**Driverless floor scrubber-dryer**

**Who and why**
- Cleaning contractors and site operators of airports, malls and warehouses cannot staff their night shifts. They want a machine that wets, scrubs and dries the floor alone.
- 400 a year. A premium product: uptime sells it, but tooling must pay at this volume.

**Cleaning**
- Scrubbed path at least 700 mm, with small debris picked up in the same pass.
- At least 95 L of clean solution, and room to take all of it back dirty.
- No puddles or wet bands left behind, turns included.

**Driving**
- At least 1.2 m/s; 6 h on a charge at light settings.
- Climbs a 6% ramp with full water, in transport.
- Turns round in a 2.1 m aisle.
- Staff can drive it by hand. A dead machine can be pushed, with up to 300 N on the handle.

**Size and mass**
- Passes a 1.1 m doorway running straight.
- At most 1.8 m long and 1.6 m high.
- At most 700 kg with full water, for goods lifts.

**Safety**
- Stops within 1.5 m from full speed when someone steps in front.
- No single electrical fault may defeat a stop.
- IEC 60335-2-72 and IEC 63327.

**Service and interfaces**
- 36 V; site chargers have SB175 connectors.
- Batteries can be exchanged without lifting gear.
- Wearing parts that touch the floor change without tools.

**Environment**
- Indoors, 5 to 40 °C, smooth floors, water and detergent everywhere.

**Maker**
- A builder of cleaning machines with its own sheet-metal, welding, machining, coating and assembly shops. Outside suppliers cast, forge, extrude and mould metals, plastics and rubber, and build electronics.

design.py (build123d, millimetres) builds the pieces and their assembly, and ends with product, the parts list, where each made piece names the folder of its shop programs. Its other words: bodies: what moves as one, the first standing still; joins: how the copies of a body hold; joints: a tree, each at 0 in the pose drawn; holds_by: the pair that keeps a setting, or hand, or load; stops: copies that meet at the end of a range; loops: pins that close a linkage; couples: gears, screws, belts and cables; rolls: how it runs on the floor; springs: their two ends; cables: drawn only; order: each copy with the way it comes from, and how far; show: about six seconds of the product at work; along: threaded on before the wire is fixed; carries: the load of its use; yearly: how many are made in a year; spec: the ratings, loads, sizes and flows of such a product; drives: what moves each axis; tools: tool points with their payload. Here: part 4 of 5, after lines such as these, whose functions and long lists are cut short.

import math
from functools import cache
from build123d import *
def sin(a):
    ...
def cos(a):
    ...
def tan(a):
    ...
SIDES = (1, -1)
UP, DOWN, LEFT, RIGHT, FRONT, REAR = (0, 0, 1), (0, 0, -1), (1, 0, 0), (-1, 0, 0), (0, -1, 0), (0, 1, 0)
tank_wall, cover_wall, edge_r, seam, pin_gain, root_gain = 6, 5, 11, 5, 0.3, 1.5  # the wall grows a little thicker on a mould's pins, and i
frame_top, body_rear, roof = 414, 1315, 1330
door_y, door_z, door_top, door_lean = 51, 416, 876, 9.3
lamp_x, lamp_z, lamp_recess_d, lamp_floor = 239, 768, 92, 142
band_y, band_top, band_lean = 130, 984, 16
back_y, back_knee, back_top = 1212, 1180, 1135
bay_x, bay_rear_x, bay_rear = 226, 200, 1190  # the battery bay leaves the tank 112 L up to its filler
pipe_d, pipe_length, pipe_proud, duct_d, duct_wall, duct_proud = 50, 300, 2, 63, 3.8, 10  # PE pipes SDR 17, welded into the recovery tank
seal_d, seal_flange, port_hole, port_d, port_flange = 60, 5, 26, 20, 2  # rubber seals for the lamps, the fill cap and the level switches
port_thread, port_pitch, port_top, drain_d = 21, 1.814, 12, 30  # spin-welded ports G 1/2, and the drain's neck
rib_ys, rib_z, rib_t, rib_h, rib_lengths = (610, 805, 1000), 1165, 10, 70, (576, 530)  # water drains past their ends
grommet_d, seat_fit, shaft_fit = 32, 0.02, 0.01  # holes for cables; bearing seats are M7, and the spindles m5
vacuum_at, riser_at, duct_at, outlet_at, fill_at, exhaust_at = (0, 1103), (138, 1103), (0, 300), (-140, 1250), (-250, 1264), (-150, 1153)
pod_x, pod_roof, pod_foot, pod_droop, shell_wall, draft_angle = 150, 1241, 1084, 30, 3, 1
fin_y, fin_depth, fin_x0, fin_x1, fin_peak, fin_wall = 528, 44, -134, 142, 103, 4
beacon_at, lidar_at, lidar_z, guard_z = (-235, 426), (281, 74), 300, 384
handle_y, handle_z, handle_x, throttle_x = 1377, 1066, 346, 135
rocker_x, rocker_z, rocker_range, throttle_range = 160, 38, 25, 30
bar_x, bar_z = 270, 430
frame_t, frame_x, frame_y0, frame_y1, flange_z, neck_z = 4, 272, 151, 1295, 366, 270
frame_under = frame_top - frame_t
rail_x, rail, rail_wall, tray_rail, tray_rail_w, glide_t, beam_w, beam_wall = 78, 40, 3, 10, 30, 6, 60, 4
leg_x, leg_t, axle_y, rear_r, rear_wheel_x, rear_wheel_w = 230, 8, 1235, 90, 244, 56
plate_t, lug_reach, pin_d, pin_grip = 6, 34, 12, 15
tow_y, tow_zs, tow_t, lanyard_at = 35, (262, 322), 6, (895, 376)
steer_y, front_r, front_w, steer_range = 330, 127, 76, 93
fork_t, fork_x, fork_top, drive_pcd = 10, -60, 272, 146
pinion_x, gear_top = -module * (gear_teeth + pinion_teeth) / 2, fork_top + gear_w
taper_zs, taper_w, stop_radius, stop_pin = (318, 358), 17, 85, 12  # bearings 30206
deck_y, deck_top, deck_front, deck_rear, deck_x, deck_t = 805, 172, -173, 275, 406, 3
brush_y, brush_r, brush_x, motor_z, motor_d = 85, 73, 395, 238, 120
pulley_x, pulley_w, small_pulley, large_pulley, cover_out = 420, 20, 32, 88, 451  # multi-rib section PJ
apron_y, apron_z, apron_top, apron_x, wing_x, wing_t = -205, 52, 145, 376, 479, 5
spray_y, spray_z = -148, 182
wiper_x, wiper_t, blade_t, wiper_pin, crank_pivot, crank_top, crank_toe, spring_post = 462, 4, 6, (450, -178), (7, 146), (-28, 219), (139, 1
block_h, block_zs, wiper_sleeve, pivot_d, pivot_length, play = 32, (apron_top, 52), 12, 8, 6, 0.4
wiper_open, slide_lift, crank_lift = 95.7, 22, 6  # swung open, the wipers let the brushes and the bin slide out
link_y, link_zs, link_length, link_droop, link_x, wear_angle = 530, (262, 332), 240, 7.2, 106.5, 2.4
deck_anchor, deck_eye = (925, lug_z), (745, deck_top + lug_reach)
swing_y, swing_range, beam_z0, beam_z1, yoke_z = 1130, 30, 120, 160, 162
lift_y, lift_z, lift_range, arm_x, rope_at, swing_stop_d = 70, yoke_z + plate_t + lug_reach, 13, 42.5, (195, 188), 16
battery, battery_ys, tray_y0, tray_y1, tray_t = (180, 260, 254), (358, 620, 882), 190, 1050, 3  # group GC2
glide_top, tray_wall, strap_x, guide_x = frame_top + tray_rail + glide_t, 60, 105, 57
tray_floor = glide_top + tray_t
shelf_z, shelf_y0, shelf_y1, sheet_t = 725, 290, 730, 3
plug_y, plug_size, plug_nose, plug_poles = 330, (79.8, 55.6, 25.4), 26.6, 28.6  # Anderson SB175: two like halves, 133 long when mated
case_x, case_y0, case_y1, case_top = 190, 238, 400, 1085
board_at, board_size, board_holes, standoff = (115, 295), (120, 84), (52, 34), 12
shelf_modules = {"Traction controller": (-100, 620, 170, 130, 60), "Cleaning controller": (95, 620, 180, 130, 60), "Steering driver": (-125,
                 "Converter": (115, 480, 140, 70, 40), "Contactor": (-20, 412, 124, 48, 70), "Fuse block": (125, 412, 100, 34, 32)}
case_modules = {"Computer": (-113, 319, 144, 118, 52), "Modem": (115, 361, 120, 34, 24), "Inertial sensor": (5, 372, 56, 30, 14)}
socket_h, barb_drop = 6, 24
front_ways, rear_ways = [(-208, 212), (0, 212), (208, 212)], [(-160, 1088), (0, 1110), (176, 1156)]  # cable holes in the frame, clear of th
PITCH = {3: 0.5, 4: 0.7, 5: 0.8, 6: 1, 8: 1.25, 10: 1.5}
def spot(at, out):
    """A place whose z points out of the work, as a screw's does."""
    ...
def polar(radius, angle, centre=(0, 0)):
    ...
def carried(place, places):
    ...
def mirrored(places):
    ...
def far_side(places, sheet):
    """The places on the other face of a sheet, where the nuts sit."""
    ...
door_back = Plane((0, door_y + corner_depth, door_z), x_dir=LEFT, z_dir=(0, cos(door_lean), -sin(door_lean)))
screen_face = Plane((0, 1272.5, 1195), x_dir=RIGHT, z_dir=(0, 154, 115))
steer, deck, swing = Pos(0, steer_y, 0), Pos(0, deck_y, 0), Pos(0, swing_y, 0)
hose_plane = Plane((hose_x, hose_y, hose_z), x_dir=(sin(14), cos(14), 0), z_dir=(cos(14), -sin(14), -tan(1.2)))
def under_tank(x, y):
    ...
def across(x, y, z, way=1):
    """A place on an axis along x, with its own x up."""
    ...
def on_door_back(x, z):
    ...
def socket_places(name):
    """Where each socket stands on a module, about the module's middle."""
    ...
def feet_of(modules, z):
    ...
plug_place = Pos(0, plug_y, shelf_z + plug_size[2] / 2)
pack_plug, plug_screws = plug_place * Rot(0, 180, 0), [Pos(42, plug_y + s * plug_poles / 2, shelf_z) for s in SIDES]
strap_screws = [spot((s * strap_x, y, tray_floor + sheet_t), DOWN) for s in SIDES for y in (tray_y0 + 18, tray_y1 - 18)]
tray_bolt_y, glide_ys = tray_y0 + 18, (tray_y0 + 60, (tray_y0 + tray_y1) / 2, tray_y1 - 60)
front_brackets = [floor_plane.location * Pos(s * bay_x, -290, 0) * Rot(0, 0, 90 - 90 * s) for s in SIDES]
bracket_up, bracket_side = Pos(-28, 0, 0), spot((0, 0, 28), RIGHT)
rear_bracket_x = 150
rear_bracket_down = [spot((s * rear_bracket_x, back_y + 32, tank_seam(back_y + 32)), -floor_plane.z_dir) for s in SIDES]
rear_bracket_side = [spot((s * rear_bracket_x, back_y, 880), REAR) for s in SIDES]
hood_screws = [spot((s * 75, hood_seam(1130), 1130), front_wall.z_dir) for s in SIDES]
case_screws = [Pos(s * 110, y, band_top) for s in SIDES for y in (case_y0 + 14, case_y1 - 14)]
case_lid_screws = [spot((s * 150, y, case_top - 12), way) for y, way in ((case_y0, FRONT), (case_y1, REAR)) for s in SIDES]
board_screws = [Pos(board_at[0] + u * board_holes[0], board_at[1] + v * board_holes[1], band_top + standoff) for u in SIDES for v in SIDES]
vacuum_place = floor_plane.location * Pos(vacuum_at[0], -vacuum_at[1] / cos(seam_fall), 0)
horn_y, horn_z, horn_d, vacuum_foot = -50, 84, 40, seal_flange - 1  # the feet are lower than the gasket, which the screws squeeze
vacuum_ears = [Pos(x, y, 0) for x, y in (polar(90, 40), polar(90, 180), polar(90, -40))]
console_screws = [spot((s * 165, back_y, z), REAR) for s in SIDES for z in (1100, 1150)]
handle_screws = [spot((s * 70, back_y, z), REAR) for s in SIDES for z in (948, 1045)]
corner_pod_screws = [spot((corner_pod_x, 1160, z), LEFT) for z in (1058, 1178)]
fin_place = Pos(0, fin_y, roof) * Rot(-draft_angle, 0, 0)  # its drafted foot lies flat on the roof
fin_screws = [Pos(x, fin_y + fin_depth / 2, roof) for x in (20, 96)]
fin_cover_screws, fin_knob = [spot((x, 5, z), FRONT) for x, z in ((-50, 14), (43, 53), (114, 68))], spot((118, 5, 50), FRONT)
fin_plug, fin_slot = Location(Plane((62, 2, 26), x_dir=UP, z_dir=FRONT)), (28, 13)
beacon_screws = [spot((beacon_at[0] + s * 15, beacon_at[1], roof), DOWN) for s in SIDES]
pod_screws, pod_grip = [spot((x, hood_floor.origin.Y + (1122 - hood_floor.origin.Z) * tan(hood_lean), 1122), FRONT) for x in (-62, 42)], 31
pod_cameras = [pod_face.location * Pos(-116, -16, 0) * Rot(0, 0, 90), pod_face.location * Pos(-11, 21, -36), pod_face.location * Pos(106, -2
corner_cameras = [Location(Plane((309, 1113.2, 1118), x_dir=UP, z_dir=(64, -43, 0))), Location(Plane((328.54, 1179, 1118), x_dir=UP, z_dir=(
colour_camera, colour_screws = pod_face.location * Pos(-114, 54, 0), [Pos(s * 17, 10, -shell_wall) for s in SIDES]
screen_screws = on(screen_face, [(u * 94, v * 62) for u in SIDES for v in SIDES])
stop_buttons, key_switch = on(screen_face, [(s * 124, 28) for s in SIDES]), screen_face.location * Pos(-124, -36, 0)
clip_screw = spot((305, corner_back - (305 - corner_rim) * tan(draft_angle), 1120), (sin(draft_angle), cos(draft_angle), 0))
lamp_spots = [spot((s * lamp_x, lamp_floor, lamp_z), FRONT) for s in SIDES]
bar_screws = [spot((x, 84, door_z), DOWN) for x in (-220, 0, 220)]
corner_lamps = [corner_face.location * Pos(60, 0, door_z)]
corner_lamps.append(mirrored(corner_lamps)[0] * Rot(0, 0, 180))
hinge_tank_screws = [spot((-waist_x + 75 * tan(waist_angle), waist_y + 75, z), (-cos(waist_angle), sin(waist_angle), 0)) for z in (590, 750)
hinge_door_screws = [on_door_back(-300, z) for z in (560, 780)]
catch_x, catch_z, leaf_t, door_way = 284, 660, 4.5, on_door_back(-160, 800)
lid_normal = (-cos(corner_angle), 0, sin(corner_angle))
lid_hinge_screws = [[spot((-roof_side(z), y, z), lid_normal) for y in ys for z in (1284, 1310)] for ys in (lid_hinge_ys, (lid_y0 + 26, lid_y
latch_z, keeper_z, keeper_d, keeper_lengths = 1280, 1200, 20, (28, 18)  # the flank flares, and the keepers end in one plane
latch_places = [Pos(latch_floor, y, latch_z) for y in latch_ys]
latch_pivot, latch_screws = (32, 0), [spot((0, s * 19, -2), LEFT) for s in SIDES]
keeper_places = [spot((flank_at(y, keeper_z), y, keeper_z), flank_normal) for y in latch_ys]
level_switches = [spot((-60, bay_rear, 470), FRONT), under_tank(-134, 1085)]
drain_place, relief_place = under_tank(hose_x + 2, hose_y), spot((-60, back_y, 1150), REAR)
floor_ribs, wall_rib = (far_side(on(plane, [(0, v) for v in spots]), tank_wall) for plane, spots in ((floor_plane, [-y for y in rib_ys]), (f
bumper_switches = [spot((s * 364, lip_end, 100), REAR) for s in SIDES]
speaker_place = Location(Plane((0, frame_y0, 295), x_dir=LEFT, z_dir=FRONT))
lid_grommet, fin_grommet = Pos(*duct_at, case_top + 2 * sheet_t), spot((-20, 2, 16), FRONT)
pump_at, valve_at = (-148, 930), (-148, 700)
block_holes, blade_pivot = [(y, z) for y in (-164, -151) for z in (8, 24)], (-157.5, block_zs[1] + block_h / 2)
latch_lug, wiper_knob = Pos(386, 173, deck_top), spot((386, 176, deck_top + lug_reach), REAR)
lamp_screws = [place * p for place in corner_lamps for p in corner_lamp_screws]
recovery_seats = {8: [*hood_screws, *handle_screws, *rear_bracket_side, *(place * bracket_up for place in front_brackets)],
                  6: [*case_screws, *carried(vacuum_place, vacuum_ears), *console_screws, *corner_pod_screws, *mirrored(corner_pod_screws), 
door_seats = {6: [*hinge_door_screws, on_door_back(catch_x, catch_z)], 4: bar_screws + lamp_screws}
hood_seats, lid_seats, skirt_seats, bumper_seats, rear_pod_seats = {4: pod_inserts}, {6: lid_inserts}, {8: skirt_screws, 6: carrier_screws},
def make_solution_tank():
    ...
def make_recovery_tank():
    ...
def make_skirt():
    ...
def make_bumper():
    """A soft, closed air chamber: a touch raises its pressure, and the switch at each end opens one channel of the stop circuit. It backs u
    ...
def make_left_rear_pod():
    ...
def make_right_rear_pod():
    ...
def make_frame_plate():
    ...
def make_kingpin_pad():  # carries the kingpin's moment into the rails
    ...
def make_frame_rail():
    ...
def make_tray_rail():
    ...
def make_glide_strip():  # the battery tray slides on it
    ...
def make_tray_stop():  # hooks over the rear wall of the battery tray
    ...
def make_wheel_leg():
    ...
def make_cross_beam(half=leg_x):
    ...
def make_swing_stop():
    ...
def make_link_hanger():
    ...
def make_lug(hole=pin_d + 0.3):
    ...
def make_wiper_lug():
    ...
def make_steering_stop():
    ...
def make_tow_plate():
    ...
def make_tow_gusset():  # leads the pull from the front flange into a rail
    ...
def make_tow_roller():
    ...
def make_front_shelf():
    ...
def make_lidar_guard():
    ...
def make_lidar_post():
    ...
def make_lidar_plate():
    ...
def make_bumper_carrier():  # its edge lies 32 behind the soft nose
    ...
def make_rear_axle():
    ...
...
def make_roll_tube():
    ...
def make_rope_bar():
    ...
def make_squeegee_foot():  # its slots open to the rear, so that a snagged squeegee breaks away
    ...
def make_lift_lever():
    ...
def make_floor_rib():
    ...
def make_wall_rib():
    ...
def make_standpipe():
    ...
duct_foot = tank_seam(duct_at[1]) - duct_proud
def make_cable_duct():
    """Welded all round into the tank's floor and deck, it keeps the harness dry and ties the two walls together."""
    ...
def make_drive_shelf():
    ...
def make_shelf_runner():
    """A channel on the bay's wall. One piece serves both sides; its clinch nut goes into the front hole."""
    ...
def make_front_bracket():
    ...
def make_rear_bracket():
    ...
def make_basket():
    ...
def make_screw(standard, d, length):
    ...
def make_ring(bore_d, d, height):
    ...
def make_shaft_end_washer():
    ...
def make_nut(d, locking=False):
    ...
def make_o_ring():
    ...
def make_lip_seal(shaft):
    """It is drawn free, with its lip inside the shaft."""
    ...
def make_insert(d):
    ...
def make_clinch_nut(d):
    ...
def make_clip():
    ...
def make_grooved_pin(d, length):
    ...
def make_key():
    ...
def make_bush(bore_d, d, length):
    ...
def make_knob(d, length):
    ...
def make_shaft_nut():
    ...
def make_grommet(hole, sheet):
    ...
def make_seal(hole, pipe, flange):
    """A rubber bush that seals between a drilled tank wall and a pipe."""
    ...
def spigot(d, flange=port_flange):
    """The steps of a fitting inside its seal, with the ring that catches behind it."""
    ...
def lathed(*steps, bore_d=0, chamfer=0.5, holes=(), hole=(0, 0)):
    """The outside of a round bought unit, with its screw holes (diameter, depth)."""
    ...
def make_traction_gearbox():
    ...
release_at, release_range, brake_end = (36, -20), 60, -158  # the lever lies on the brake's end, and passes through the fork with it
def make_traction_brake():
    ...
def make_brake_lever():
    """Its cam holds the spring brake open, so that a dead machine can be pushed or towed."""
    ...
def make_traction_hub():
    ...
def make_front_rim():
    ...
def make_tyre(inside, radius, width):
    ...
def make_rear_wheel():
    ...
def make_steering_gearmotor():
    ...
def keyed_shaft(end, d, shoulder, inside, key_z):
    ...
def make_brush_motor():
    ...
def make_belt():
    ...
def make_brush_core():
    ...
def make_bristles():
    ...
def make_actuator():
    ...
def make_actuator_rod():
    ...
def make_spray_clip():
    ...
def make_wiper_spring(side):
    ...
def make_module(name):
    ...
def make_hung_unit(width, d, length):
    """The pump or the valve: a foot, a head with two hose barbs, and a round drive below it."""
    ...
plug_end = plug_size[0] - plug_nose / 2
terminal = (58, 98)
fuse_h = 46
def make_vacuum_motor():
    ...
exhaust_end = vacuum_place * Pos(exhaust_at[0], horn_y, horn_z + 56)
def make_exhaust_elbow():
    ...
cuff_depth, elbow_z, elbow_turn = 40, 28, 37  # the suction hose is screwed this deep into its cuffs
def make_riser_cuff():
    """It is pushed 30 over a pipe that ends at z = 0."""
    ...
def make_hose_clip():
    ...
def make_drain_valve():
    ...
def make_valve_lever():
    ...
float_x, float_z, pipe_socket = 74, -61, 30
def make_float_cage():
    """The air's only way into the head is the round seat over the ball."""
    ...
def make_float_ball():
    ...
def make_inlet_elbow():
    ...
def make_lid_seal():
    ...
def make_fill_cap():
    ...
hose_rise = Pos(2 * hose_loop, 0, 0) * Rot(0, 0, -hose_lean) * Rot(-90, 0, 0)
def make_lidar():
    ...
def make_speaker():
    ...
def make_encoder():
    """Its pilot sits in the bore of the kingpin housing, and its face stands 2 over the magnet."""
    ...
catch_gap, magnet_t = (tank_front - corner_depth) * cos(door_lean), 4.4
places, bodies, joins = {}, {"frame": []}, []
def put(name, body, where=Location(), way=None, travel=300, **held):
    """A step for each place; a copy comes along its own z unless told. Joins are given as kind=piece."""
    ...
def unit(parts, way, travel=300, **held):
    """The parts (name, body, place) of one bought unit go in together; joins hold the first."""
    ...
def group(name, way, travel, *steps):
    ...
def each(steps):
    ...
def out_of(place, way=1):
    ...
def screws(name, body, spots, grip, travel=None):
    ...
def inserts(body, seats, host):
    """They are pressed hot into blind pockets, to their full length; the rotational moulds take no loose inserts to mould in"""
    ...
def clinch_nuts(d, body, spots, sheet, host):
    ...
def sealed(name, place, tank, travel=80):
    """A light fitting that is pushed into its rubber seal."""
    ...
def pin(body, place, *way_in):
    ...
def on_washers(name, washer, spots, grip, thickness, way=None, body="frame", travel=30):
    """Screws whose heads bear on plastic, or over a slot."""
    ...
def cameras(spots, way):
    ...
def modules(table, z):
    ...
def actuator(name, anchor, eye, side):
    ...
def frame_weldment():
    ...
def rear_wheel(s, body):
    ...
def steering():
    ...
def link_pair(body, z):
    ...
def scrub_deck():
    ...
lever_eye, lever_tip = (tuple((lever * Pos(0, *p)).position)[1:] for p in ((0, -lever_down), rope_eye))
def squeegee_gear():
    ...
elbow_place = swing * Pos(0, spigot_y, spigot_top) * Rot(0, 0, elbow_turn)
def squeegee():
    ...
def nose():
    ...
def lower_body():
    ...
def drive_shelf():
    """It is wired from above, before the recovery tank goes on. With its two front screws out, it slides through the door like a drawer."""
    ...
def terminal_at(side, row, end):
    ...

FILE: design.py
def battery_bay():
    """The pack goes in and out through the door; pulled, its plug takes the charger's. The batteries of the right row are turned end for end."""
    f, tray = "frame", "Battery tray"
    link = math.degrees(math.atan2(battery_ys[1] - battery_ys[0] - 2 * terminal[1], -2 * terminal[0]))
    cable_ways = {(1, 0, -1): 180, (1, 2, 1): 180, (-1, 2, 1): 0, **{(s, row + k, end): link + 180 * k for s in SIDES for row in (0, 1) for k, end in enumerate(SIDES)}}
    return each([
        group("battery pack", FRONT, 1000, put(tray, f), put("Tray guide", f, [Pos(s * guide_x, 0, 0) for s in SIDES], DOWN, weld=tray),
              put("Battery", f, [Pos(s * (battery[0] / 2 + 1), y, tray_floor) for s in SIDES for y in battery_ys], rests=tray),
              put("Battery strap", f, [Pos(s * strap_x, 0, 0) for s in SIDES]), screws("Screw M8x20", f, strap_screws, tray_t + sheet_t), put("Lock nut M8", f, far_side(strap_screws, 0), travel=20),
              each(put("Terminal boot", f, terminal_at(*at) * Rot(0, 0, way), travel=20, press=f"Battery-{at[1] + (1 if at[0] > 0 else 4)}") for at, way in cable_ways.items()),
              put("Main fuse", f, terminal_at(-1, 0, -1), travel=20, clamp="Battery-4")),
        on_washers("Bolt M8x20", "Washer M8", [Pos(s * rail_x, tray_bolt_y, tray_floor) for s in SIDES], 0, 1.6, [(0, 0, 90), (0, -300, 0)]),
        put("Battery plug", f, pack_plug, [(-45, 0, 0), (0, 0, 30), (0, -400, 0)], snap="Battery plug-1")])


def rib_through_lid(name, length, place, toward, angle, reach):
    """It is lowered into the lid's opening, pushed in end first, and swung home about that end."""
    way, pivot = Vector(0, sin(toward), cos(toward)), Vector(-length / 2, 0, 0) + (place * Pos(0, 0, rib_h)).position
    [swung] = put(name, "frame", place, [(Vector(LEFT) * cos(angle) + way * sin(angle)) * reach, (0, 0, 400)], weld="Recovery tank")
    return [{**swung, "turn": {"at": list(pivot), "axis": list(Vector(LEFT).cross(way)), "angle": angle}}]


cage = vacuum_place * Pos(0, 0, pipe_proud - pipe_length) * Rot(180, 0, 0)
float_place = cage * Pos(-float_x, 0, float_z)

def upper_body():
    """The recovery tank is fitted out on the bench, with its vacuum motor, and lifts off again on four brackets."""
    f, tank, riser, inward = "frame", "Recovery tank", under_tank(*riser_at), Rot(180, 0, 0)
    return each([
        group("recovery tank", UP, 400, put(tank, f), inserts(f, recovery_seats, tank),
              rib_through_lid("Wall rib", rib_lengths[1], wall_rib[0], 73, 40, 280), each(rib_through_lid("Floor rib", rib_lengths[0], place, toward, 60, 400) for place, toward in zip(floor_ribs, (22, 0, -20))),
              each(put("Standpipe", f, p * Pos(0, 0, out) * inward, out_of(p), 320, weld=tank) for p, out in ((vacuum_place, pipe_proud), (riser, 40))),
              put("Cable duct", f, Pos(*duct_at, duct_foot), travel=140, weld=tank), put("Drain barb", f, drain_place, travel=30, weld=tank),
              put("Riser cuff", f, riser * Pos(0, 0, 40), travel=40, press="Standpipe-2"),
              unit([("Float cage", f, cage), ("Float ball", "float", float_place)], [out_of(cage) * 32, (0, -250, 0), (0, 0, 300)], clamp="Standpipe-1"),
              put("Inlet elbow", f, Location(Plane((riser * Pos(0, 0, 40 - pipe_length)).position, x_dir=LEFT, z_dir=out_of(riser, -1))),
                  [out_of(riser) * -32, (0, -250, 0), (0, 0, 300)], clamp="Standpipe-2"),
              sealed("Full switch", level_switches[1], tank, travel=270), sealed("Relief valve", relief_place, tank),
              group("vacuum motor", out_of(vacuum_place), 150, put("Vacuum motor", f, vacuum_place), put("Exhaust elbow", f, vacuum_place, RIGHT, 40, press="Vacuum motor"),
                    put("Vacuum gasket", f, vacuum_place * Pos(0, 0, vacuum_foot) * inward, travel=20, glue="Vacuum motor")),
              screws("Screw M6x20", f, carried(vacuum_place, vacuum_ears), 11),
              put("Lid seal", f, press=tank), put("Basket", f, rests="Lid seal"),
              put("Front bracket", f, front_brackets, DOWN), screws("Screw M8x16", f, [p * bracket_up for p in front_brackets], frame_t)),
        screws("Screw M8x16", f, [p * bracket_side for p in front_brackets], frame_t),
        put("Rear bracket", f, [Pos(s * rear_bracket_x, 0, 0) for s in SIDES], (0, 1, 1), 150), screws("Screw M8x16", f, rear_bracket_down + rear_bracket_side, frame_t)])


def head():
    f = "frame"
    return each([
        group("electronics", UP, 400, put("Case", f), put("Standoff", f, [p * Pos(0, 0, -standoff) for p in board_screws], DOWN, 20, press="Case"),
              put("Stud", f, feet_of(case_modules, band_top), DOWN, 20, press="Case"), clinch_nuts(4, f, case_lid_screws, sheet_t, "Case"),
              modules(case_modules, band_top + sheet_t), put("Lock nut M4", f, feet_of(case_modules, band_top + sheet_t + 3), travel=10)),
        screws("Screw M6x12", f, case_screws, sheet_t), put("Safety board", f, Pos(*board_at, band_top + standoff)), screws("Screw M3x6", f, board_screws, 1.6),
        put("Case lid", f), put("Sheet grommet", f, lid_grommet, travel=20, snap="Case lid"), screws("Screw M4x8", f, case_lid_screws, sheet_t),
        group("hood", UP, 400, put("Hood", f), inserts(f, hood_seats, "Hood"), unit([(name, f, Pos(*beacon_at, roof)) for name in ("Beacon", "Beacon dome")], UP), each(put("Screw M4x12", f, p * Pos(0, 0, cover_wall), [(0, 0, -30), (200, -90, -150), (0, 0, -200)]) for p in beacon_screws)),
        on_washers("Screw M8x20", "Large washer M8", hood_screws, cover_wall, 2),
        group("camera pod", FRONT, 100, put("Camera pod", f), cameras(pod_cameras, lambda p: [out_of(p) * -7, (0, 150, 0)]), put("Colour camera", f, colour_camera, [out_of(colour_camera) * -6, (0, 150, 0)]), screws("Screw M3x6", f, carried(colour_camera, colour_screws), shell_wall)),
        screws("Screw M4x40", f, pod_screws, pod_grip),
        put("Fin", f, fin_place, UP), on_washers("Screw M6x16", "Large washer M6", fin_screws, fin_wall, 2, [(0, 0, 17), (0, -100, 0)]), inserts(f, {6: [fin_place * fin_knob]}, "Fin"),
        put("Aerial", f, fin_place * spot((70, fin_depth - fin_wall, 20), FRONT), travel=60, glue="Fin"),
        put("Fin cover", f, fin_place, (0, -1, tan(draft_angle)), 30), put("Aerial grommet", f, fin_place * fin_grommet, travel=20, snap="Fin cover"),
        put("Oval plug", f, fin_place * fin_plug, travel=20, snap="Fin cover"),
        screws("Tapping screw 4.2x13", f, carried(fin_place, fin_cover_screws), 3), screws("Knob M6x12", f, [fin_place * fin_knob], 3)])


rocker_place, throttle_place = Pos(rocker_x, handle_y, handle_z), across(-handle_x - 0.5, handle_y, handle_z, -1)


def tail():
    f, hose = "frame", hose_plane.location
    return each([
        each(group(side + " corner pod", (s, 0, 0), 200, put(side + " corner pod", f), cameras(spots, lambda p: [out_of(p) * -6, (-s * 150, 0, 0)])) +
             put("Limiter", f, tabs, travel=120) + screws("Screw M6x12", f, tabs, 4, 120)
             for side, s, spots, tabs in (("Left", 1, corner_cameras, corner_pod_screws), ("Right", -1, mirrored(corner_cameras), mirrored(corner_pod_screws)))),
        group("console", REAR, 200, put("Console", f), put("Touchscreen", f, screen_face.location), screws("Screw M4x12", f, screen_screws, 4),
              put("Nut M4", f, [p * Pos(0, 0, -shell_wall) * Rot(180, 0, 0) for p in screen_screws], travel=8),
              put("Stop button", f, stop_buttons), put("Key switch", f, key_switch), put("Panel nut", f, [p * Pos(0, 0, -shell_wall) * Rot(180, 0, 0) for p in stop_buttons + [key_switch]], travel=42)),
        on_washers("Screw M6x16", "Large washer M6", console_screws, 4, 2),
        group("handlebar", REAR, 200, put("Handle bracket", f), put("Handlebar", f, across(3 - handle_x, handle_y, handle_z), travel=700, weld="Handle bracket"),
              unit([("Rocker housing", f, rocker_place), ("Steering rocker", "rocker", rocker_place)], LEFT, 220, clamp="Handlebar"), put("Grip", f, across(handle_x, handle_y, handle_z), travel=140, press="Handlebar"),
              unit([("Throttle housing", f, throttle_place), ("Throttle grip", "throttle", throttle_place)], RIGHT, 170, clamp="Handlebar")),
        screws("Screw M8x16", f, handle_screws, plate_t),
        inserts(f, {6: [clip_screw]}, "Left corner pod"),
        unit([("Drain hose", f, hose), ("Drain cap", "drain cap", hose * hose_rise), ("Drain clip", f, Location()), ("Hose clamp", f, drain_place * Pos(0, 0, 10))], [(0, 0, -26), (200, 0, 0)], press="Drain barb"),
        screws("Screw M6x12", f, [clip_screw], 3)])


def flaps():
    f = "frame"
    return each([
        group("lid", UP, 200, put("Lid", "lid"), inserts("lid", lid_seats, "Lid")),
        each(put(end + " keeper", f, p, travel=60) + screws(f"Screw M6x{length + 7}", f, [p], length - 4) for end, p, length in zip(("Front", "Rear"), keeper_places, keeper_lengths)),
        unit([(end + part, body, Location()) for end in ("Front", "Rear") for part, body in ((" lid hinge", f), (" lid leaf", "lid"))], lid_normal, 60),
        screws("Screw M6x12", f, lid_hinge_screws[0], 4), screws("Screw M6x12", "lid", lid_hinge_screws[1], 4),
        each(unit([("Latch base", "lid", p), ("Latch lever", name, p)], LEFT, 80) + screws("Screw M6x12", "lid", carried(p, latch_screws), 4) for p, name in zip(latch_places, ("front latch", "rear latch"))),
        group("door", [(-25, -8, 0), (0, -400, 0)], 0, put("Door", "door"), inserts("door", door_seats, "Door"),
              put("Catch plate", "door", on_door_back(catch_x, catch_z), travel=20), put("Door grommet", "door", door_way, travel=20, snap="Door"),
              each(put("Tank seal", "door", p, travel=80, press="Door") + unit([("Headlamp", "door", p), ("Headlamp bezel", "door", p)], FRONT, 80, press="Tank seal") for p in lamp_spots),
              put("Light bar", "door", way=DOWN), put("Corner lamp", "door", corner_lamps, DOWN), on_washers("Screw M4x10", "Large washer M4", bar_screws + lamp_screws, 3, 1, body="door"),
              unit([("Door hinge leaf", "door", Location()), ("Door hinge", f, Location())], door_back.z_dir, 60), screws("Sunk screw M6x12", "door", hinge_door_screws, leaf_t)),
        screws("Screw M6x12", f, hinge_tank_screws, 4)])


order = each([
    frame_weldment(), put("Rear axle", "frame", across(0, axle_y, rear_r), DOWN, 100), rear_wheel(1, "left wheel"), rear_wheel(-1, "right wheel"), steering(), nose(), lower_body(),
    link_pair("upper links", link_zs[1]), link_pair("lower links", link_zs[0]), squeegee_gear(),
    unit(actuator("deck", deck_anchor, deck_eye, -1), DOWN, 400), pin("frame", across(7.5, *deck_anchor), (15, 0, 0), (0, 0, -400)), scrub_deck(), pin("deck", across(7.5, *deck_eye), (0, -60, 4), (500, 0, 0)),
    drive_shelf(), upper_body(), battery_bay(), head(), tail(), flaps(), squeegee()])


# ---- Cables and hoses
def cable(d, *way, finish="black rubber"):
    """Runs straight from corner to corner and bends round each at 3.2 diameters. A name says which body carries the next corners."""
    body, corners = "frame", []
    for item in way:
        if isinstance(item, str):
            body = item
        else:
            corners.append((body, Vector(item.position if isinstance(item, Location) else item)))
    legs = [b[1] - a[1] for a, b in zip(corners, corners[1:])]
    through = [(*corners[0], legs[0])]
    for k, ((body, at), a, b) in enumerate(zip(corners[1:], legs, legs[1:])):
        reach = min(3.2 * d * tan(a.get_angle(b) / 2), a.length * (0.5 if k else 0.95), b.length * (0.5 if k + 2 < len(legs) else 0.95))
        through += [(body, at - a.normalized() * reach, a), (body, at + b.normalized() * reach, b)]
    through.append((*corners[-1], legs[-1]))
    through = [p for p, q in zip(through, through[1:]) if (p[1] - q[1]).length > 1] + through[-1:]
    return {"d": d, "finish": finish, "through": [[body, [round(v, 1) for v in at], [round(v, 3) for v in way.normalized()]] for body, at, way in through]}


def slack(first, second):
    """Two fixed runs, joined by a free loop between their bodies."""
    return {**first, "through": first["through"] + second["through"]}


def down_to(name, plug, d):
    """The last two corners of a cable: above a socket, and on it."""
    if name == "Safety board":
        x, y, top = *board_at, band_top + standoff + 9
    else:
        x, y, _, _, height = {**shelf_modules, **case_modules}[name]
        top = (shelf_z if name in shelf_modules else band_top + sheet_t) + height + socket_h
    u, v = socket_places(name)[plug]
    return [(x + u, y + v, max(top + 4 * d, 812 if name in shelf_modules else 1064)), (x + u, y + v, top)]


def patch(d, start, end, finish="black rubber"):
    return cable(d, *down_to(*start, d)[::-1], *down_to(*end, d), finish=finish)


def up_duct(lane):
    x, y = polar(21, 22.5 * lane, duct_at)
    return [(x, y, 846), (x, y, 1064)]


def through_lid(lane):
    x, y = polar(10, 60 * lane, duct_at)
    return [(x, y, case_top + 40), (x, y, 1064)]


def up_front(hole, across_by, back_by):
    x, y = front_ways[hole][0] + across_by, front_ways[hole][1] + back_by
    return [(x, y, 372), (x, y, 520), (x, y + 36, 700), (x * 0.9, y + 44, 800)]


def up_rear(hole, across_by, back_by):
    x, y = rear_ways[hole][0] + across_by, rear_ways[hole][1] + back_by
    return [(x, y, 356), (x, y, 600), *([(x, 1026, 620), (x, 1026, 722)] if hole == 1 else [(x, y - 60, 722)]), (x, 950, 740), (x / 2 + 40, 800, 832)]


def down_back(x):
    s = math.copysign(1, x)
    return [(x, back_y + 24, 822), (x, bay_rear - 6, 822), (s * 94 + x / 8, 1152, 818), (s * 94 + x / 8, 1040, 818), (s * 40 + x, 720, 842)]


def post(side, row, end, dx=0, dy=0, dz=10):
    return terminal_at(side, row, end) * Pos(dx, dy, dz)


def from_plug(half, pole, reach):
    """The first corners of a lead: in a half of the battery plug, behind it."""
    at = half * Pos(reach, pole * plug_poles / 2, 0)
    return [half * Pos(plug_end - 10, pole * plug_poles / 2, 0), at, (at.position.X, at.position.Y, 820)]


def steering_loop(y, z):
    """It hangs beside the fork, and is long enough for either lock."""
    return [(-198, y, z), (-198, y, 92), (-262, y, 92), (-262, y, 240)]


def behind(place, u, v, depth):
    return [place * Pos(u, v, -depth), place * Pos(u, v, -depth - 14)]


def console_lead(start, x):
    return [*start, (x, back_y + 24, 1108), *down_back(x)]


RED, HOSE, WIRE_ROPE = "red rubber", "#d9dcd6 plastic", "stainless steel"
lamp_branch = (-160, 192, 800)
deck_motor, squeegee_motor = places["Actuator"][1], places["Actuator"][0]
all_corner_cameras = corner_cameras + mirrored(corner_cameras)

# Supply rails
#   36 V: six batteries of 6 V and 245 Ah, through the 125 A fuse on the pack's plus post, the battery plug and both contactors to the three drivers;
#   85 A with every motor at its rating, and 33 A at the light settings that give 6 hours.
#   24 V, 12 A: the converter, fed ahead of the contactors through a 15 A fuse and started by the key switch, for the computer, lidar, safety board and lamps.
#   12 V, 1 A: the converter, for the touchscreen.  5 V, 0.5 A: the safety board's regulator.  5 V, 4 A: the computer's USB ports.
# Drivers and inputs; each cable below names its two ends
#   Traction controller, 120 A: traction motor (58 A peak, 10 mm2), its spring brake (1 A), its encoder and the throttle.
#   The peak torque is for running straight. As the wheel turns, the controller cuts torque and speed, to 65 N m and 0.3 m/s at full lock: 0.1 g sideways, where 0.18 g would tip.
#   Steering driver, 15 A, behind a 20 A fuse: steering motor (10 A peak, 2.5 mm2), the absolute encoder on the kingpin and the rocker on the handlebar.
#   Cleaning controller: two brush motors (45 A peak, 6 mm2), vacuum motor (17 A, 4 mm2), two actuators with their feedback (8 A), pump, valve, both level switches.
#   Computer: lidar, eight cameras, inertial sensor, modem, touchscreen.  Safety board: lamps, beacon, speaker, CAN bus.
#   Stop circuit, in two channels: each runs through one contact of both stop buttons, one bumper switch and one field output of the lidar, to a force-guided relay
#   that feeds one contactor. A short between the channels blows a fuse. The board reads back both relays and both contactors, and starts only if all have dropped.
#   When either contactor drops, all drives lose their supply and the traction brake closes: 1.3 m from full speed. The lidar's field reaches 1.5 m.
# The vacuum motor has the only fan, its own. The bay's 250 W leave through the frame, the tank's walls and the notch at its rear; the damp exhaust goes under the frame.
cables = [
    # batteries in series, and the 36 V rail
    *(cable(10, post(s, row, 1, -8, 4.5), post(s, row + 1, -1, 8, -4.5)) for s in SIDES for row in (0, 1)),
    cable(10, post(1, 2, 1, -9), post(-1, 2, 1, 9)),
    cable(10, *from_plug(pack_plug, 1, 149), post(-1, 0, -1, dz=133), post(-1, 0, -1, dz=fuse_h), finish=RED),
    cable(10, *from_plug(pack_plug, -1, 112), post(1, 0, -1, -80, dz=133), post(1, 0, -1, -80), post(1, 0, -1, -9)),
    cable(10, *from_plug(plug_place, 1, 112), *down_to("Contactor", "in", 10), finish=RED), cable(10, *from_plug(plug_place, -1, 149), *down_to("Traction controller", "minus", 10)),
    patch(10, ("Contactor", "traction"), ("Traction controller", "plus"), RED),
    patch(10, ("Contactor", "cleaning"), ("Cleaning controller", "plus"), RED), patch(10, ("Traction controller", "cleaning minus"), ("Cleaning controller", "minus")),
    patch(7, ("Contactor", "steering"), ("Fuse block", "steering in"), RED), patch(5, ("Fuse block", "steering"), ("Steering driver", "plus"), RED),
    patch(5, ("Traction controller", "steering minus"), ("Steering driver", "minus")),
    # 24 V rail, CAN bus, the contactors' coils and mirror contacts
    patch(7, ("Contactor", "auxiliary"), ("Fuse block", "auxiliary in"), RED), patch(7, ("Traction controller", "auxiliary minus"), ("Fuse block", "minus bar")),
    patch(7, ("Fuse block", "converter"), ("Converter", "in")),
    cable(5, *down_to("Converter", "board", 5)[::-1], *up_duct(0), *down_to("Safety board", "supply", 5)),
    cable(5, *down_to("Converter", "computer", 5)[::-1], *up_duct(9), *down_to("Computer", "supply", 5)),
    cable(6, *down_to("Contactor", "coils", 6)[::-1], *up_duct(1), *down_to("Safety board", "contactor", 6)),
    cable(4, *down_to("Steering driver", "bus in", 4)[::-1], *up_duct(2), *down_to("Safety board", "drive bus", 4)),
    patch(4, ("Steering driver", "bus out"), ("Traction controller", "bus in")), patch(4, ("Traction controller", "bus out"), ("Cleaning controller", "bus in")),
    patch(4, ("Safety board", "computer"), ("Computer", "board")), patch(4, ("Modem", "computer"), ("Computer", "modem")), patch(4, ("Inertial sensor", "computer"), ("Computer", "inertial sensor")),
    # traction motor, its brake and encoder; steering motor and encoder
    slack(cable(10, "fork", (-112, steer_y, front_r + 55), (-112, steer_y, 220), (-160, steer_y + 12, 220)), cable(10, *steering_loop(steer_y + 12, 182), (-230, 212, 310), *up_front(0, -7, 0), *down_to("Traction controller", "motor", 10))),
    slack(cable(6, "fork", (-147, steer_y, front_r + 48), (-147, steer_y, 200), (-172, steer_y - 2, 200)), cable(6, *steering_loop(steer_y - 2, 174), (-216, 204, 300), *up_front(0, 3, -9), *down_to("Traction controller", "brake", 6))),
    slack(cable(4, "fork", (-165, steer_y, front_r + 25), (-165, steer_y, 190), (-182, steer_y - 8, 190)), cable(4, *steering_loop(steer_y - 14, 172), (-222, 224, 320), *up_front(0, -4, 10), *down_to("Traction controller", "encoder", 4))),
    cable(7, (pinion_x - 63, steer_y + 56, 362), (pinion_x - 90, steer_y + 56, 362), (pinion_x - 90, 280, 330), (-202, 217, 322), *up_front(0, 6, 5), *down_to("Steering driver", "motor", 7)),
    cable(4, (38, steer_y, 416.5), (48, steer_y, 418), (48, 270, 418), (0, 240, 424), (*front_ways[1], 426), (*front_ways[1], 335), (-199, 209, 335), *up_front(0, 9, -3), *down_to("Steering driver", "encoder", 4)),
    # brush motors, vacuum motor, actuators, pump, valve and level switches
    *(slack(cable(11, "deck", (s * 184, deck_y, motor_z), (s * 146, deck_y, motor_z), (s * 146, deck_y + 40, motor_z + 6)),
            cable(11, (s * 196, 1020, 330), *up_rear(hole, s * 3, 6), *down_to("Cleaning controller", name, 11))) for s, hole, name in ((1, 2, "front brush"), (-1, 0, "rear brush"))),
    cable(8, vacuum_place * Pos(0, 46, 130), vacuum_place * Pos(0, 130, 130), (100, 800, 824), *down_to("Cleaning controller", "vacuum", 8)),
    slack(cable(6, "deck actuator", deck_motor * Pos(-22, 30, 45), deck_motor * Pos(-26, 30, 45)), cable(6, (44, 1000, 350), *up_rear(1, 8, 0), *down_to("Cleaning controller", "deck lift", 6))),
    slack(cable(6, "squeegee actuator", squeegee_motor * Pos(-22, 30, 45), squeegee_motor * Pos(-26, 30, 45)), cable(6, (-44, 1075, 356), *up_rear(1, -8, 0), *down_to("Cleaning controller", "squeegee lift", 6))),
    cable(5, (pump_at[0] + 26, pump_at[1], 320), (pump_at[0] + 46, pump_at[1], 320), (-120, 1030, 345), *up_rear(0, 9, -4), *down_to("Cleaning controller", "pump", 5)),
    cable(5, (valve_at[0] - 16, valve_at[1], 355), (valve_at[0] - 36, valve_at[1], 355), (-186, 760, 390), (-200, 980, 390), (-170, 1040, 356), *up_rear(0, 1, -10), *down_to("Cleaning controller", "valve", 5)),
    cable(4, level_switches[0] * Pos(0, 0, 8), level_switches[0] * Pos(0, 0, 40), (-120, 1060, 600), (-120, 1026, 722), (-120, 950, 740), (0, 800, 820), *down_to("Cleaning controller", "solution level", 4)),
    cable(4, level_switches[1] * Pos(0, 0, 8), level_switches[1] * Pos(0, 0, 40), (-110, 1000, 806), *down_to("Cleaning controller", "recovery level", 4)),
    # lidar, speaker and bumper switches
    *(cable(5, (lidar_at[0] + u, lidar_at[1] + 25, z), (lidar_at[0] + u, 130, z), (210, 130, z + 8), (170 + u, 130, 362), (170 + u, 180, 362), *up_front(2, 7, v), *up_duct(lane), *down_to(name, "lidar", 5))
      for name, u, v, z, lane in (("Computer", -4, 3, 326, 10), ("Safety board", 4, -3, 333, 15))),
    cable(5, speaker_place * Pos(20, -10, 16), speaker_place * Pos(20, -10, 44), speaker_place * Pos(60, 0, 44), speaker_place * Pos(60, 0, -60), (201, 215, 305), *up_front(2, -7, 3), *up_duct(3), *down_to("Safety board", "speaker", 5)),
    *(cable(4, place * Pos(0, 0, 20), place * Pos(0, 0, 38), (s * 360, 176, 70), (s * 255, 176, 70), (s * 255, 176, 360), *up_front(1 + s, s * 5, -10), *up_duct(13 + (s > 0)), *down_to("Safety board", side + " bumper", 4))
      for s, side, place in zip(SIDES, ("left", "right"), bumper_switches)),
    # the door's lamps, and the beacon
    slack(cable(6, *down_to("Safety board", "door", 6)[::-1], *up_duct(12)[::-1], (90, 275, 835), (150, 262, 800), (120, 250, 760), (80, 250, 760)), cable(6, "door", door_way * Pos(0, 0, 12), lamp_branch)),
    *(cable(4, "door", lamp_branch, (s * lamp_x - s * 30, 190, 790), *behind(place, 0, 0, 20)[::-1]) for s, place in zip(SIDES, lamp_spots)),
    cable(4, "door", lamp_branch, (-200, 170, 700), (-220, 73, 460), (-220, 66, bar_z)),
    *(cable(4, "door", lamp_branch, (s * 160, 170, 690), place * Pos(0, 15, 40), place * Pos(0, 15, bar_z - door_z)) for s, place in zip(SIDES, corner_lamps)),
    cable(4, (*beacon_at, roof), (*beacon_at, roof - 60), *through_lid(0), *down_to("Safety board", "beacon", 4)),
    # cameras and aerial
    *(cable(4, *behind(place, u, 0, depth), (s * 75 + 5 * k - 8, 214, 1192), (s * 75 + 5 * k - 8, 266, 1184), *through_lid(2 + k), *down_to("Computer", f"front {k}", 4))
      for k, (place, u, depth, s) in enumerate(zip([*pod_cameras, colour_camera], (20, -36, 10, 0), (24, 24, 24, 22), (-1, -1, 1, -1)))),
    *(cable(4, *behind(place, 0, 0, 24), (s * 268, 1186, z), (s * 268, back_y + 24, z), (s * 225, back_y + 24, 1060), (s * 225, back_y + 24, 912), (x, back_y + 24, 908), *down_back(x), *up_duct(4 + k), *down_to("Computer", f"corner {k}", 4))
      for k, place in enumerate(all_corner_cameras) for s, z, x in [((1, 1, -1, -1)[k], (1106.5, 1113.5)[k % 2], (30, 24, -30, -24)[k])]),
    cable(3, (60, fin_y + 26, roof + 19), (-20, fin_y + 26, roof + 16), (-20, 485, roof + 17), (-20, 485, 1300), *through_lid(1), *down_to("Modem", "aerial", 3)),
    # console: screen, stop buttons in series on four cores, key switch
    cable(5, *console_lead(behind(screen_face.location, -10, -20, 28), 8), *up_duct(8), *down_to("Computer", "screen", 5)),
    cable(4, *console_lead(behind(screen_face.location, 10, -20, 28), 1), *down_to("Converter", "screen", 4)),
    cable(5, *console_lead([stop_buttons[0] * Pos(0, -11, -37), stop_buttons[0] * Pos(0, -40, -37)], -12), *up_duct(11), *down_to("Safety board", "stop buttons", 5)),
    cable(4, *(place * Pos(-s * 11, 0, -36) for s, place in zip(SIDES, stop_buttons))),
    cable(4, *console_lead(behind(key_switch, 0, 0, 36), 16), *down_to("Converter", "key", 4)),
    # throttle and steering rocker
    *(cable(4, (x, handle_y, handle_z - drop), (x, handle_y, 990), (0.8 * x, back_y + 50, 912), (lane, back_y + 24, 908), *down_back(lane), *down_to(*socket, 4))
      for x, drop, lane, socket in ((throttle_x - handle_x, 25, -18, ("Traction controller", "throttle")), (rocker_x, 20, 36, ("Steering driver", "handle")))),
    # solution: strainer, pump, valve, spray bar
    cable(12, (*outlet_at, frame_top - 78), (*outlet_at, 290), (pump_at[0], 1030, 290), (pump_at[0], 1030, frame_under - barb_drop), (pump_at[0], pump_at[1] + 42, frame_under - barb_drop), finish=HOSE),
    cable(12, (pump_at[0], pump_at[1] - 42, frame_under - barb_drop), (valve_at[0], valve_at[1] + 32, frame_under - barb_drop), finish=HOSE),
    slack(cable(12, (valve_at[0], valve_at[1] - 32, frame_under - barb_drop), (valve_at[0], 588, frame_under - barb_drop), (-170, 584, 340), finish=HOSE),
          cable(12, "deck", (-436, deck_y + spray_y, 226), (-436, deck_y + spray_y, spray_z), (-396, deck_y + spray_y, spray_z))),
    # suction hose, the vacuum motor's exhaust down through the frame, and the squeegee's lifting rope
    cable(44, exhaust_end, (*exhaust_at, 600), (*exhaust_at, frame_under)),
    # The hose hangs free from the frame's grommet in a loop of 900; at full swing the squeegee is 560 from there.
    slack(cable(44, "squeegee", elbow_place * Pos(20, 0, elbow_z), elbow_place * Pos(225, 0, elbow_z), (200, 1600, 280)), cable(44, (128, 1230, 292), (*riser_at, 285), under_tank(*riser_at) * Pos(0, 0, 40))),
    cable(4, "lever", (0, lever_tip[0], lever_tip[1] - 12), "squeegee arms", (-52, swing_y + rope_at[0], 240), (0, swing_y + rope_at[0], rope_at[1] + 8), finish=WIRE_ROPE),
    # lanyard with a finger loop and its crimped ferrule, tied to the frame
    cable(4, (frame_x, *lanyard_at), (frame_x + 8, *lanyard_at), (300, 935, 319), (326, 997, 275), (324, 972, 262), (302, 933, 314), finish="#2c2d2f plastic"),
    cable(9, (300, 935, 318), (310, 959, 301), finish="aluminium"),
]


def made(folder, material, finish, **more):
    return {"folder": folder, "material": material, "finish": finish, **more}


def bought(name, finish=None, material=None, grams=None, **more):
    return {"bought": name, **{key: value for key, value in (("finish", finish), ("material", material), ("grams", grams)) if value}, **more}


def tapped(spots, d, depth, pitch=None):
    return [{"male": False, "d": d, "pitch": pitch or PITCH[d], "from": list(p.position), "to": list((p * Pos(0, 0, -depth)).position)} for p in spots]


def stud(d, start, end, pitch=None):
    return [{"male": True, "d": d, "pitch": pitch or PITCH[d], "from": [0, 0, start], "to": [0, 0, end]}]


def hinge(name, carrier, moves, at, axis, **more):
    return {"name": name, "type": "hinge", "on": carrier, "moves": moves, "at": list(at), "axis": list(axis), **more}


def stroke(name, anchor, eye, reach):
    way = Vector(0, eye[0] - anchor[0], eye[1] - anchor[1]).normalized()
    return [hinge(name + " actuator", "frame", name + " actuator", (0, *anchor), LEFT),
            {"name": name + " stroke", "type": "slide", "on": name + " actuator", "moves": name + " rod", "at": [0, *eye], "axis": list(way), "range": reach}]


def pull_off(name, place, travel):
    return {"name": name, "type": "slide", "on": "frame", "moves": name, "at": list(place.position), "axis": list(out_of(place)), "range": [0, travel], "loose": True}


def on_wiper(s, at):
    return [s * (wiper_x + wiper_t), deck_y + at[0], at[1]]


def wiper_joints(side, s):
    arm, pin_at, knob_out = side + " wiper", [s * wiper_pin[0], deck_y + wiper_pin[1], apron_top], 17 * 360
    return [{"name": arm + " knob", "type": "screw", "on": "deck", "moves": arm + " knob", "at": [s * latch_lug.position.X, *tuple((deck * wiper_knob).position)[1:]], "axis": list(REAR),
             "pitch": PITCH[6], "range": [0, knob_out], "comes_out": True},
            hinge(arm, "deck", arm, pin_at, (0, 0, -s), range=[0, wiper_open], after={arm + " knob": knob_out}, holds_by="hand"),
            {"name": side + " slider", "type": "slide", "on": arm, "moves": side + " slider", "at": pin_at, "axis": list(UP), "range": [0, slide_lift]},
            hinge(side + " blade", side + " slider", side + " blade", on_wiper(s, blade_pivot), LEFT),
            hinge(side + " crank", arm, side + " crank", on_wiper(s, crank_pivot), LEFT, range=[0, crank_lift])]


def part_of(body, name, k=0):
    return [copy for copy in bodies[body] if copy.rpartition("-")[0] == name][k]

def wiper_stops(side, s):
    arm, strap, wing = (f"{side.title()} {name}-1" for name in ("wiper arm", "wiper strap", "wing"))
    block, crank, first = part_of(side + " slider", "Wiper block"), part_of(side + " crank", "Wiper crank"), 0 if s > 0 else 3
    return [{"joint": f"{side} {joint}", "at": at, "between": between} for joint, at, between in (
        ("wiper", 0, [arm, part_of("deck", "Wiper lug", s < 0)]), ("wiper", wiper_open, [strap, wing]),
        ("slider", 0, [block, part_of("deck", "Washer M8", first + 2)]), ("slider", slide_lift, [block, part_of("deck", "Washer M8", first)]),
        ("crank", 0, [crank, part_of(side + " wiper", "Pivot sleeve", 1)]), ("crank", crank_lift, [crank, part_of(side + " wiper", "Pivot sleeve", 2)]))]


CHARCOAL, BLACK, POWDER = "#45474a plastic", "#1b1c1d plastic", "#1e1f20 paint"
STEEL, STAINLESS, ALLOY, ALLOY_SHEET = "mild steel S235", "stainless steel 304", "aluminium 6061-T6", "aluminium 5052-H32"
SOFT_PVC = "PVC"  # a plastisol of 70 Shore A
PATCH, BRIGHT = " with locking patch", "stainless steel"
TRACTION = "wheel drive 36 V 750 W: motor, planetary gearbox 28:1, spring brake with hand release, and encoder"
STEERING = "geared motor 36 V 150 W with worm gearbox 40:1, 60 rpm, and sunk hexagon 8 on the motor shaft's rear end"
BRUSH_MOTOR, BRUSH_BEARING = "brush motor 36 V 560 W, 2250 rpm", "stainless ball bearing 6203-2RS, 17 x 40 x 12, sealed"
ACTUATOR = "linear actuator 36 V 2500 N, 9 mm/s, stroke 50, self-locking, with limit switches, feedback and spring pack"
FRONT_WHEEL, REAR_WHEEL = "drive wheel 254 x 76, polyurethane", "wheel 180 x 56, polyurethane on aluminium"
CASTER, GUARD, BRUSH = "fixed castor 50 with stem M8", "guard wheel 100 with its sleeve", "cylindrical brush 146 x 790, polypropylene"
TAPER, FLOAT, DRAIN = "taper roller bearing 30206, sealed", "ball float shut-off with cage and clamp, for pipe 50", "drain hose 40 with cuffs, clamp, cap and clip"
DEPTH, HEADLAMP, BEACON = "stereo depth camera, USB, 5 V 2 W", "LED headlamp 24 V 6 W, for a grommet", "amber LED beacon 24 V 2 W"
LID_HINGES = "pair of friction hinges 6 N m with stop heels, left and right hand"
DOOR_HINGE, LATCH, BALL_VALVE = "torque hinge with stop, for a door", "T-handle hook latch with detent", "angle ball valve 13, G 1/2 male with seal"
THROTTLE = "twist throttle for bar 25, forward and reverse, sprung to zero, with hold-to-run contact and clamp"
ROCKER = "proportional thumb rocker for bar 25, sprung to the middle, with clamp"
WIPERS = (("left", 1), ("right", -1))


def copies(name, shape):
    return [place * shape for place in places[name]]


if __name__ == "__main__":
    assembly = Compound(children=[
        *copies("Frame plate", make_frame_plate()),  # Frame plate
        *copies("Clinch nut M6", make_clinch_nut(6)),  # Clinch nut M6
        *copies("Frame rail", make_frame_rail()),  # Frame rail
        *copies("Kingpin pad", make_kingpin_pad()),  # Kingpin pad
        *copies("Tray rail", make_tray_rail()),  # Tray rail
        *copies("Tray stop", make_tray_stop()),  # Tray stop
        *copies("Wheel leg", make_wheel_leg()),  # Wheel leg
        *copies("Cross beam", make_cross_beam()),  # Cross beam
        *copies("Swing stop", make_swing_stop()),  # Swing stop
        *copies("Link hanger", make_link_hanger()),  # Link hanger
        *copies("Lug", make_lug()),  # Lug
        *copies("Steering stop", make_steering_stop()),  # Steering stop
        *copies("Tow plate", make_tow_plate()),  # Tow plate
        *copies("Tow gusset", make_tow_gusset()),  # Tow gusset
        *copies("Rear axle", make_rear_axle()),  # Rear axle
        *copies("Axle collar", make_axle_collar()),  # Axle collar
        *copies("Rear wheel", make_rear_wheel()),  # Rear wheel
        *copies("Rear tyre", make_tyre(76, rear_r, rear_wheel_w)),  # Rear tyre
        *copies("Bearing 6205 outer", make_ring(33.8, 52, 15)),  # Bearing 6205 outer
        *copies("Bearing 6205 inner", make_ring(25, 33.6, 15)),  # Bearing 6205 inner
        *copies("Axle sleeve", make_axle_sleeve()),  # Axle sleeve
        *copies("End washer", make_end_washer()),  # End washer
        *copies("Screw M8x20", make_screw("ISO7380", 8, 20)),  # Screw M8x20
        *copies("Fork", make_fork()),  # Fork
        *copies("Steering gear", make_steering_gear()),  # Steering gear
        *copies("Stop pin", make_grooved_pin(stop_pin, 45)),  # Stop pin
        *copies("Kingpin", make_kingpin()),  # Kingpin
        *copies("Cap screw M10x35", make_screw("ISO4762", 10, 35)),  # Cap screw M10x35
        *copies("Kingpin housing", make_kingpin_housing()),  # Kingpin housing
        *copies("Taper cup", make_ring(44.2, 62, taper_w)),  # Taper cup
        *copies("Taper cone", make_ring(30, 44, taper_w)),  # Taper cone
        *copies("Kingpin sleeve", make_kingpin_sleeve()),  # Kingpin sleeve
        *copies("Shaft nut", make_shaft_nut()),  # Shaft nut
        *copies("Magnet holder", make_magnet_holder()),  # Magnet holder
        *copies("Magnet", lathed(0, 6, 3, chamfer=0.15)),  # Magnet
        *copies("Traction gearbox", make_traction_gearbox()),  # Traction gearbox
        *copies("Traction motor", lathed(-135, 110, fork_x, chamfer=1)),  # Traction motor
        *copies("Traction brake", make_traction_brake()),  # Traction brake
        *copies("Brake lever", make_brake_lever()),  # Brake lever
        *copies("Traction encoder", lathed(-172, 50, brake_end, chamfer=2)),  # Traction encoder
        *copies("Traction hub", make_traction_hub()),  # Traction hub
        *copies("Cap screw M8x20", make_screw("ISO4762", 8, 20)),  # Cap screw M8x20
        *copies("Front rim", make_front_rim()),  # Front rim
        *copies("Front tyre", make_tyre(107, front_r, front_w)),  # Front tyre
        *copies("Screw M8x25", make_screw("ISO7380", 8, 25)),  # Screw M8x25
        *copies("Steering encoder", make_encoder()),  # Steering encoder
        *copies("Screw M4x8", make_screw("ISO7380", 4, 8)),  # Screw M4x8
        *copies("Steering gearmotor", make_steering_gearmotor()),  # Steering gearmotor
        *copies("Steering shaft", keyed_shaft(-fork_top - 1.5, 16, -fork_top - 19, -344, -fork_top - 10)),  # Steering shaft
        *copies("Key", make_key()),  # Key
        *copies("Pinion", make_pinion()),  # Pinion
        *copies("Shaft end washer", make_shaft_end_washer()),  # Shaft end washer
        *copies("Sunk screw M6x16", make_screw("ISO10642", 6, 16)),  # Sunk screw M6x16
        *copies("Gear guard", make_gear_guard()),  # Gear guard
        *copies("Screw M5x10", make_screw("ISO7380", 5, 10)),  # Screw M5x10
        *copies("Screw M6x16", make_screw("ISO7380", 6, 16)),  # Screw M6x16
        *copies("Frame grommet", make_grommet(grommet_d, frame_t)),  # Frame grommet
        *copies("Hose grommet", make_grommet(60, frame_t)),  # Hose grommet
        *copies("Hose clip", make_hose_clip()),  # Hose clip
        *copies("Speaker", make_speaker()),  # Speaker
        *copies("Tow roller", make_tow_roller()),  # Tow roller
        *copies("Screw M8x80", make_screw("ISO7380", 8, 80)),  # Screw M8x80
        *copies("Lock nut M8", make_nut(8, locking=True)),  # Lock nut M8
        *copies("Skirt", make_skirt()),  # Skirt
        *copies("Insert M8", make_insert(8)),  # Insert M8
        *copies("Insert M6", make_insert(6)),  # Insert M6
        *copies("Bumper carrier", make_bumper_carrier()),  # Bumper carrier
        *copies("Screw M6x12", make_screw("ISO7380", 6, 12)),  # Screw M6x12
        *copies("Bumper", make_bumper()),  # Bumper
        *copies("Bumper switch", lathed(-22, 10, -8, 11.9, 0, 16, 20)),  # Bumper switch
        *copies("Screw M8x16", make_screw("ISO7380", 8, 16)),  # Screw M8x16
        *copies("Front shelf", make_front_shelf()),  # Front shelf
        *copies("Lidar plate", make_lidar_plate()),  # Lidar plate
        *copies("Lidar", make_lidar()),  # Lidar
        *copies("Screw M4x12", make_screw("ISO7380", 4, 12)),  # Screw M4x12
        *copies("Lidar post", make_lidar_post()),  # Lidar post
        *copies("Lidar guard", make_lidar_guard()),  # Lidar guard
        *copies("Left rear pod", make_left_rear_pod()),  # Left rear pod
        *copies("Right rear pod", make_right_rear_pod()),  # Right rear pod
        *copies("Pump", make_hung_unit(90, 56, 120)),  # Pump
        *copies("Valve", make_hung_unit(70, 36, 70)),  # Valve
        *copies("Glide strip", make_glide_strip()),  # Glide strip
        *copies("Sunk screw M5x12", make_screw("ISO10642", 5, 12)),  # Sunk screw M5x12
        *copies("Solution tank", make_solution_tank()),  # Solution tank
        *copies("Port seal", make_seal(port_hole, port_d, port_flange)),  # Port seal
        *copies("Tank port", lathed(-tank_wall, port_hole, 0, 42, 3, 32, port_top, bore_d=port_thread)),  # Tank port
        *copies("Level switch", lathed(-60, 16, *spigot(port_d), 30, 8)),  # Level switch
        *copies("Catch magnet", lathed(-9, 6, 0, 25, magnet_t)),  # Catch magnet
        *copies("Drain valve", make_drain_valve()),  # Drain valve
        *copies("Valve lever", make_valve_lever()),  # Valve lever
        *copies("Tank seal", make_seal(seal_d, pipe_d, seal_flange)),  # Tank seal
        *copies("Fill cap", make_fill_cap()),  # Fill cap
        *copies("Bolt M8x16", make_screw("ISO4017", 8, 16)),  # Bolt M8x16
        *copies("Strainer", lathed(0, port_thread, port_top, 30, 18, 50, 66, 9, 78, bore_d=7)),  # Strainer
        *copies("Link tube", make_link_tube()),  # Link tube
        *copies("Link", make_link()),  # Link
        *copies("Bush 12", make_bush(12, 16, 8)),  # Bush 12
        *copies("Pivot pin", make_pivot_pin()),  # Pivot pin
        *copies("Clip", make_clip()),  # Clip
        *copies("Bush 20", make_bush(20, 24, 10)),  # Bush 20
        *copies("Yoke", make_yoke()),  # Yoke
        *copies("Swing pin", make_swing_pin()),  # Swing pin
        *copies("Squeegee foot", make_squeegee_foot()),  # Squeegee foot
        *copies("Squeegee arm", make_squeegee_arm()),  # Squeegee arm
        *copies("Roll tube", make_roll_tube()),  # Roll tube
        *copies("Rope bar", make_rope_bar()),  # Rope bar
        *copies("Lift lever", make_lift_lever()),  # Lift lever
        *copies("Actuator", make_actuator()),  # Actuator
        *copies("Actuator rod", make_actuator_rod()),  # Actuator rod
        *copies("Deck housing", make_deck_housing()),  # Deck housing
        *copies("Clinch nut M5", make_clinch_nut(5)),  # Clinch nut M5
        *copies("End plate", make_end_plate()),  # End plate
        *copies("Motor hood", make_motor_hood()),  # Motor hood
        *copies("Motor gusset", make_motor_gusset()),  # Motor gusset
        *copies("Apron", make_apron()),  # Apron
        *copies("Apron skid", make_apron_skid()),  # Apron skid
        *copies("Deck pad", make_deck_pad()),  # Deck pad
        *copies("Wiper lug", make_wiper_lug()),  # Wiper lug
        *copies("Deck lug", make_deck_lug()),  # Deck lug
        *copies("Spindle housing", make_spindle_housing()),  # Spindle housing
        *copies("Bearing 6203 outer", make_ring(24.6, 40, 12)),  # Bearing 6203 outer
        *copies("Bearing 6203 inner", make_ring(17, 24.4, 12)),  # Bearing 6203 inner
        *copies("Spindle seal", make_lip_seal(22)),  # Spindle seal
        *copies("Idler seal", make_lip_seal(24)),  # Idler seal
        *copies("Hub cap", lathed(0, 34, 4)),  # Hub cap
        *copies("Spindle sleeve", make_spindle_sleeve()),  # Spindle sleeve
        *copies("Spindle", make_spindle()),  # Spindle
        *copies("Drive hub", make_drive_hub()),  # Drive hub
        *copies("O-ring", make_o_ring()),  # O-ring
        *copies("Drive pin", make_grooved_pin(8, 70)),  # Drive pin
        *copies("Brush motor", make_brush_motor()),  # Brush motor
        *copies("Motor end cap", lathed(-222, 104, -204, motor_d + 2, -194, motor_d, -150, chamfer=2)),  # Motor end cap
        *copies("Motor shaft", keyed_shaft(spindle_end, 14, pulley_x - deck_x, -30, pulley_x + pulley_w / 2 - deck_x)),  # Motor shaft
        *copies("Brush pulley", make_brush_pulley()),  # Brush pulley
        *copies("Motor pulley", make_motor_pulley()),  # Motor pulley
        *copies("Belt", make_belt()),  # Belt
        *copies("Drive cover", make_drive_cover()),  # Drive cover
        *copies("Large washer M5", make_ring(5.3, 15, 1)),  # Large washer M5
        *copies("Screw M5x45", make_screw("ISO7380", 5, 45)),  # Screw M5x45
        *copies("Brush core", make_brush_core()),  # Brush core
        *copies("Bristles", make_bristles()),  # Bristles
        *copies("Idler plate", make_idler_plate()),  # Idler plate
        *copies("Idler pin", make_idler_pin()),  # Idler pin
        *copies("Screw M8x50", make_screw("ISO7380", 8, 50)),  # Screw M8x50
        *copies("Idler hub", make_idler_hub()),  # Idler hub
        *copies("Heavy washer M8", make_ring(8.4, 21, 4)),  # Heavy washer M8
        *copies("Knob M6x12", make_knob(6, 12)),  # Knob M6x12
        *copies("Spray tube", make_spray_tube()),  # Spray tube
        *copies("Spray clip", make_spray_clip()),  # Spray clip
        *copies("Tube plug", lathed(-10, 12.9, 0, 16, 4)),  # Tube plug
        *copies("Tube barb", lathed(-10, 12.9, 0, 16, 4, 10, 16, bore_d=7)),  # Tube barb
        *copies("Debris bin", make_debris_bin()),  # Debris bin
        *copies("Left wing", make_left_wing()),  # Left wing
        *copies("Left wiper arm", make_left_wiper_arm()),  # Left wiper arm
        *copies("Wiper block", make_wiper_block()),  # Wiper block
        *copies("Hinge sleeve", make_hinge_sleeve()),  # Hinge sleeve
        *copies("Screw M4x16", make_screw("ISO7380", 4, 16)),  # Screw M4x16
        *copies("Pivot sleeve", make_ring(6.4, pivot_d, pivot_length)),  # Pivot sleeve
        *copies("Nylon washer", make_ring(8.4, 16, 1.6)),  # Nylon washer
        *copies("Wiper crank", make_wiper_crank()),  # Wiper crank
        *copies("Large washer M6", make_ring(6.6, 22, 2)),  # Large washer M6
        *copies("Screw M6x20", make_screw("ISO7380", 6, 20)),  # Screw M6x20
        *copies("Lock nut M6", make_nut(6, locking=True)),  # Lock nut M6
        *copies("Left wiper spring", make_wiper_spring(1)),  # Left wiper spring
        *copies("Washer M6", make_ring(6.4, 12, 1.6)),  # Washer M6
        *copies("Left wiper carrier", make_left_wiper_carrier()),  # Left wiper carrier
        *copies("Blade sleeve", make_blade_sleeve()),  # Blade sleeve
        *copies("Screw M6x40", make_screw("ISO7380", 6, 40)),  # Screw M6x40
        *copies("Slide sleeve", make_slide_sleeve()),  # Slide sleeve
        *copies("Left wiper blade", make_left_wiper_blade()),  # Left wiper blade
        *copies("Left wiper strap", make_left_wiper_strap()),  # Left wiper strap
        *copies("Knob M4x12", make_knob(4, 12)),  # Knob M4x12
        *copies("Washer M8", make_ring(8.4, 16, 1.6)),  # Washer M8
        *copies("Screw M6x25", make_screw("ISO7380", 6, 25)),  # Screw M6x25
        *copies("Cap screw M8x140", make_screw("ISO4762", 8, 140)),  # Cap screw M8x140
        *copies("Right wing", make_right_wing()),  # Right wing
        *copies("Right wiper arm", make_right_wiper_arm()),  # Right wiper arm
        *copies("Right wiper spring", make_wiper_spring(-1)),  # Right wiper spring
        *copies("Right wiper carrier", make_right_wiper_carrier()),  # Right wiper carrier
        *copies("Right wiper blade", make_right_wiper_blade()),  # Right wiper blade
        *copies("Right wiper strap", make_right_wiper_strap()),  # Right wiper strap
        *copies("Recovery tank", make_recovery_tank()),  # Recovery tank
        *copies("Floor rib", make_floor_rib()),  # Floor rib
        *copies("Wall rib", make_wall_rib()),  # Wall rib
        *copies("Standpipe", make_standpipe()),  # Standpipe
        *copies("Riser cuff", make_riser_cuff()),  # Riser cuff
        *copies("Cable duct", make_cable_duct()),  # Cable duct
        *copies("Float cage", make_float_cage()),  # Float cage
        *copies("Float ball", make_float_ball()),  # Float ball
        *copies("Inlet elbow", make_inlet_elbow()),  # Inlet elbow
        *copies("Full switch", lathed(-250, 18, -220, 8, *spigot(port_d), 30, 8)),  # Full switch
        *copies("Relief valve", lathed(-24, 16, *spigot(port_d), 30, 14)),  # Relief valve
        *copies("Drain barb", lathed(-tank_wall, drain_d, 0, 38, 4, drain_d, 20, drain_d + 1.5, 24, bore_d=25)),  # Drain barb
        *copies("Lid seal", make_lid_seal()),  # Lid seal
        *copies("Basket", make_basket()),  # Basket
        *copies("Front bracket", make_front_bracket()),  # Front bracket
        *copies("Rear bracket", make_rear_bracket()),  # Rear bracket
        *copies("Vacuum motor", make_vacuum_motor()),  # Vacuum motor
        *copies("Vacuum gasket", make_ring(62, 100, seal_flange)),  # Vacuum gasket
        *copies("Exhaust elbow", make_exhaust_elbow()),  # Exhaust elbow
        *copies("Drive shelf", make_drive_shelf()),  # Drive shelf
        *copies("Shelf runner", make_shelf_runner()),  # Shelf runner
        *copies("Clinch nut M4", make_clinch_nut(4)),  # Clinch nut M4
        *copies("Traction controller", make_module("Traction controller")),  # Traction controller
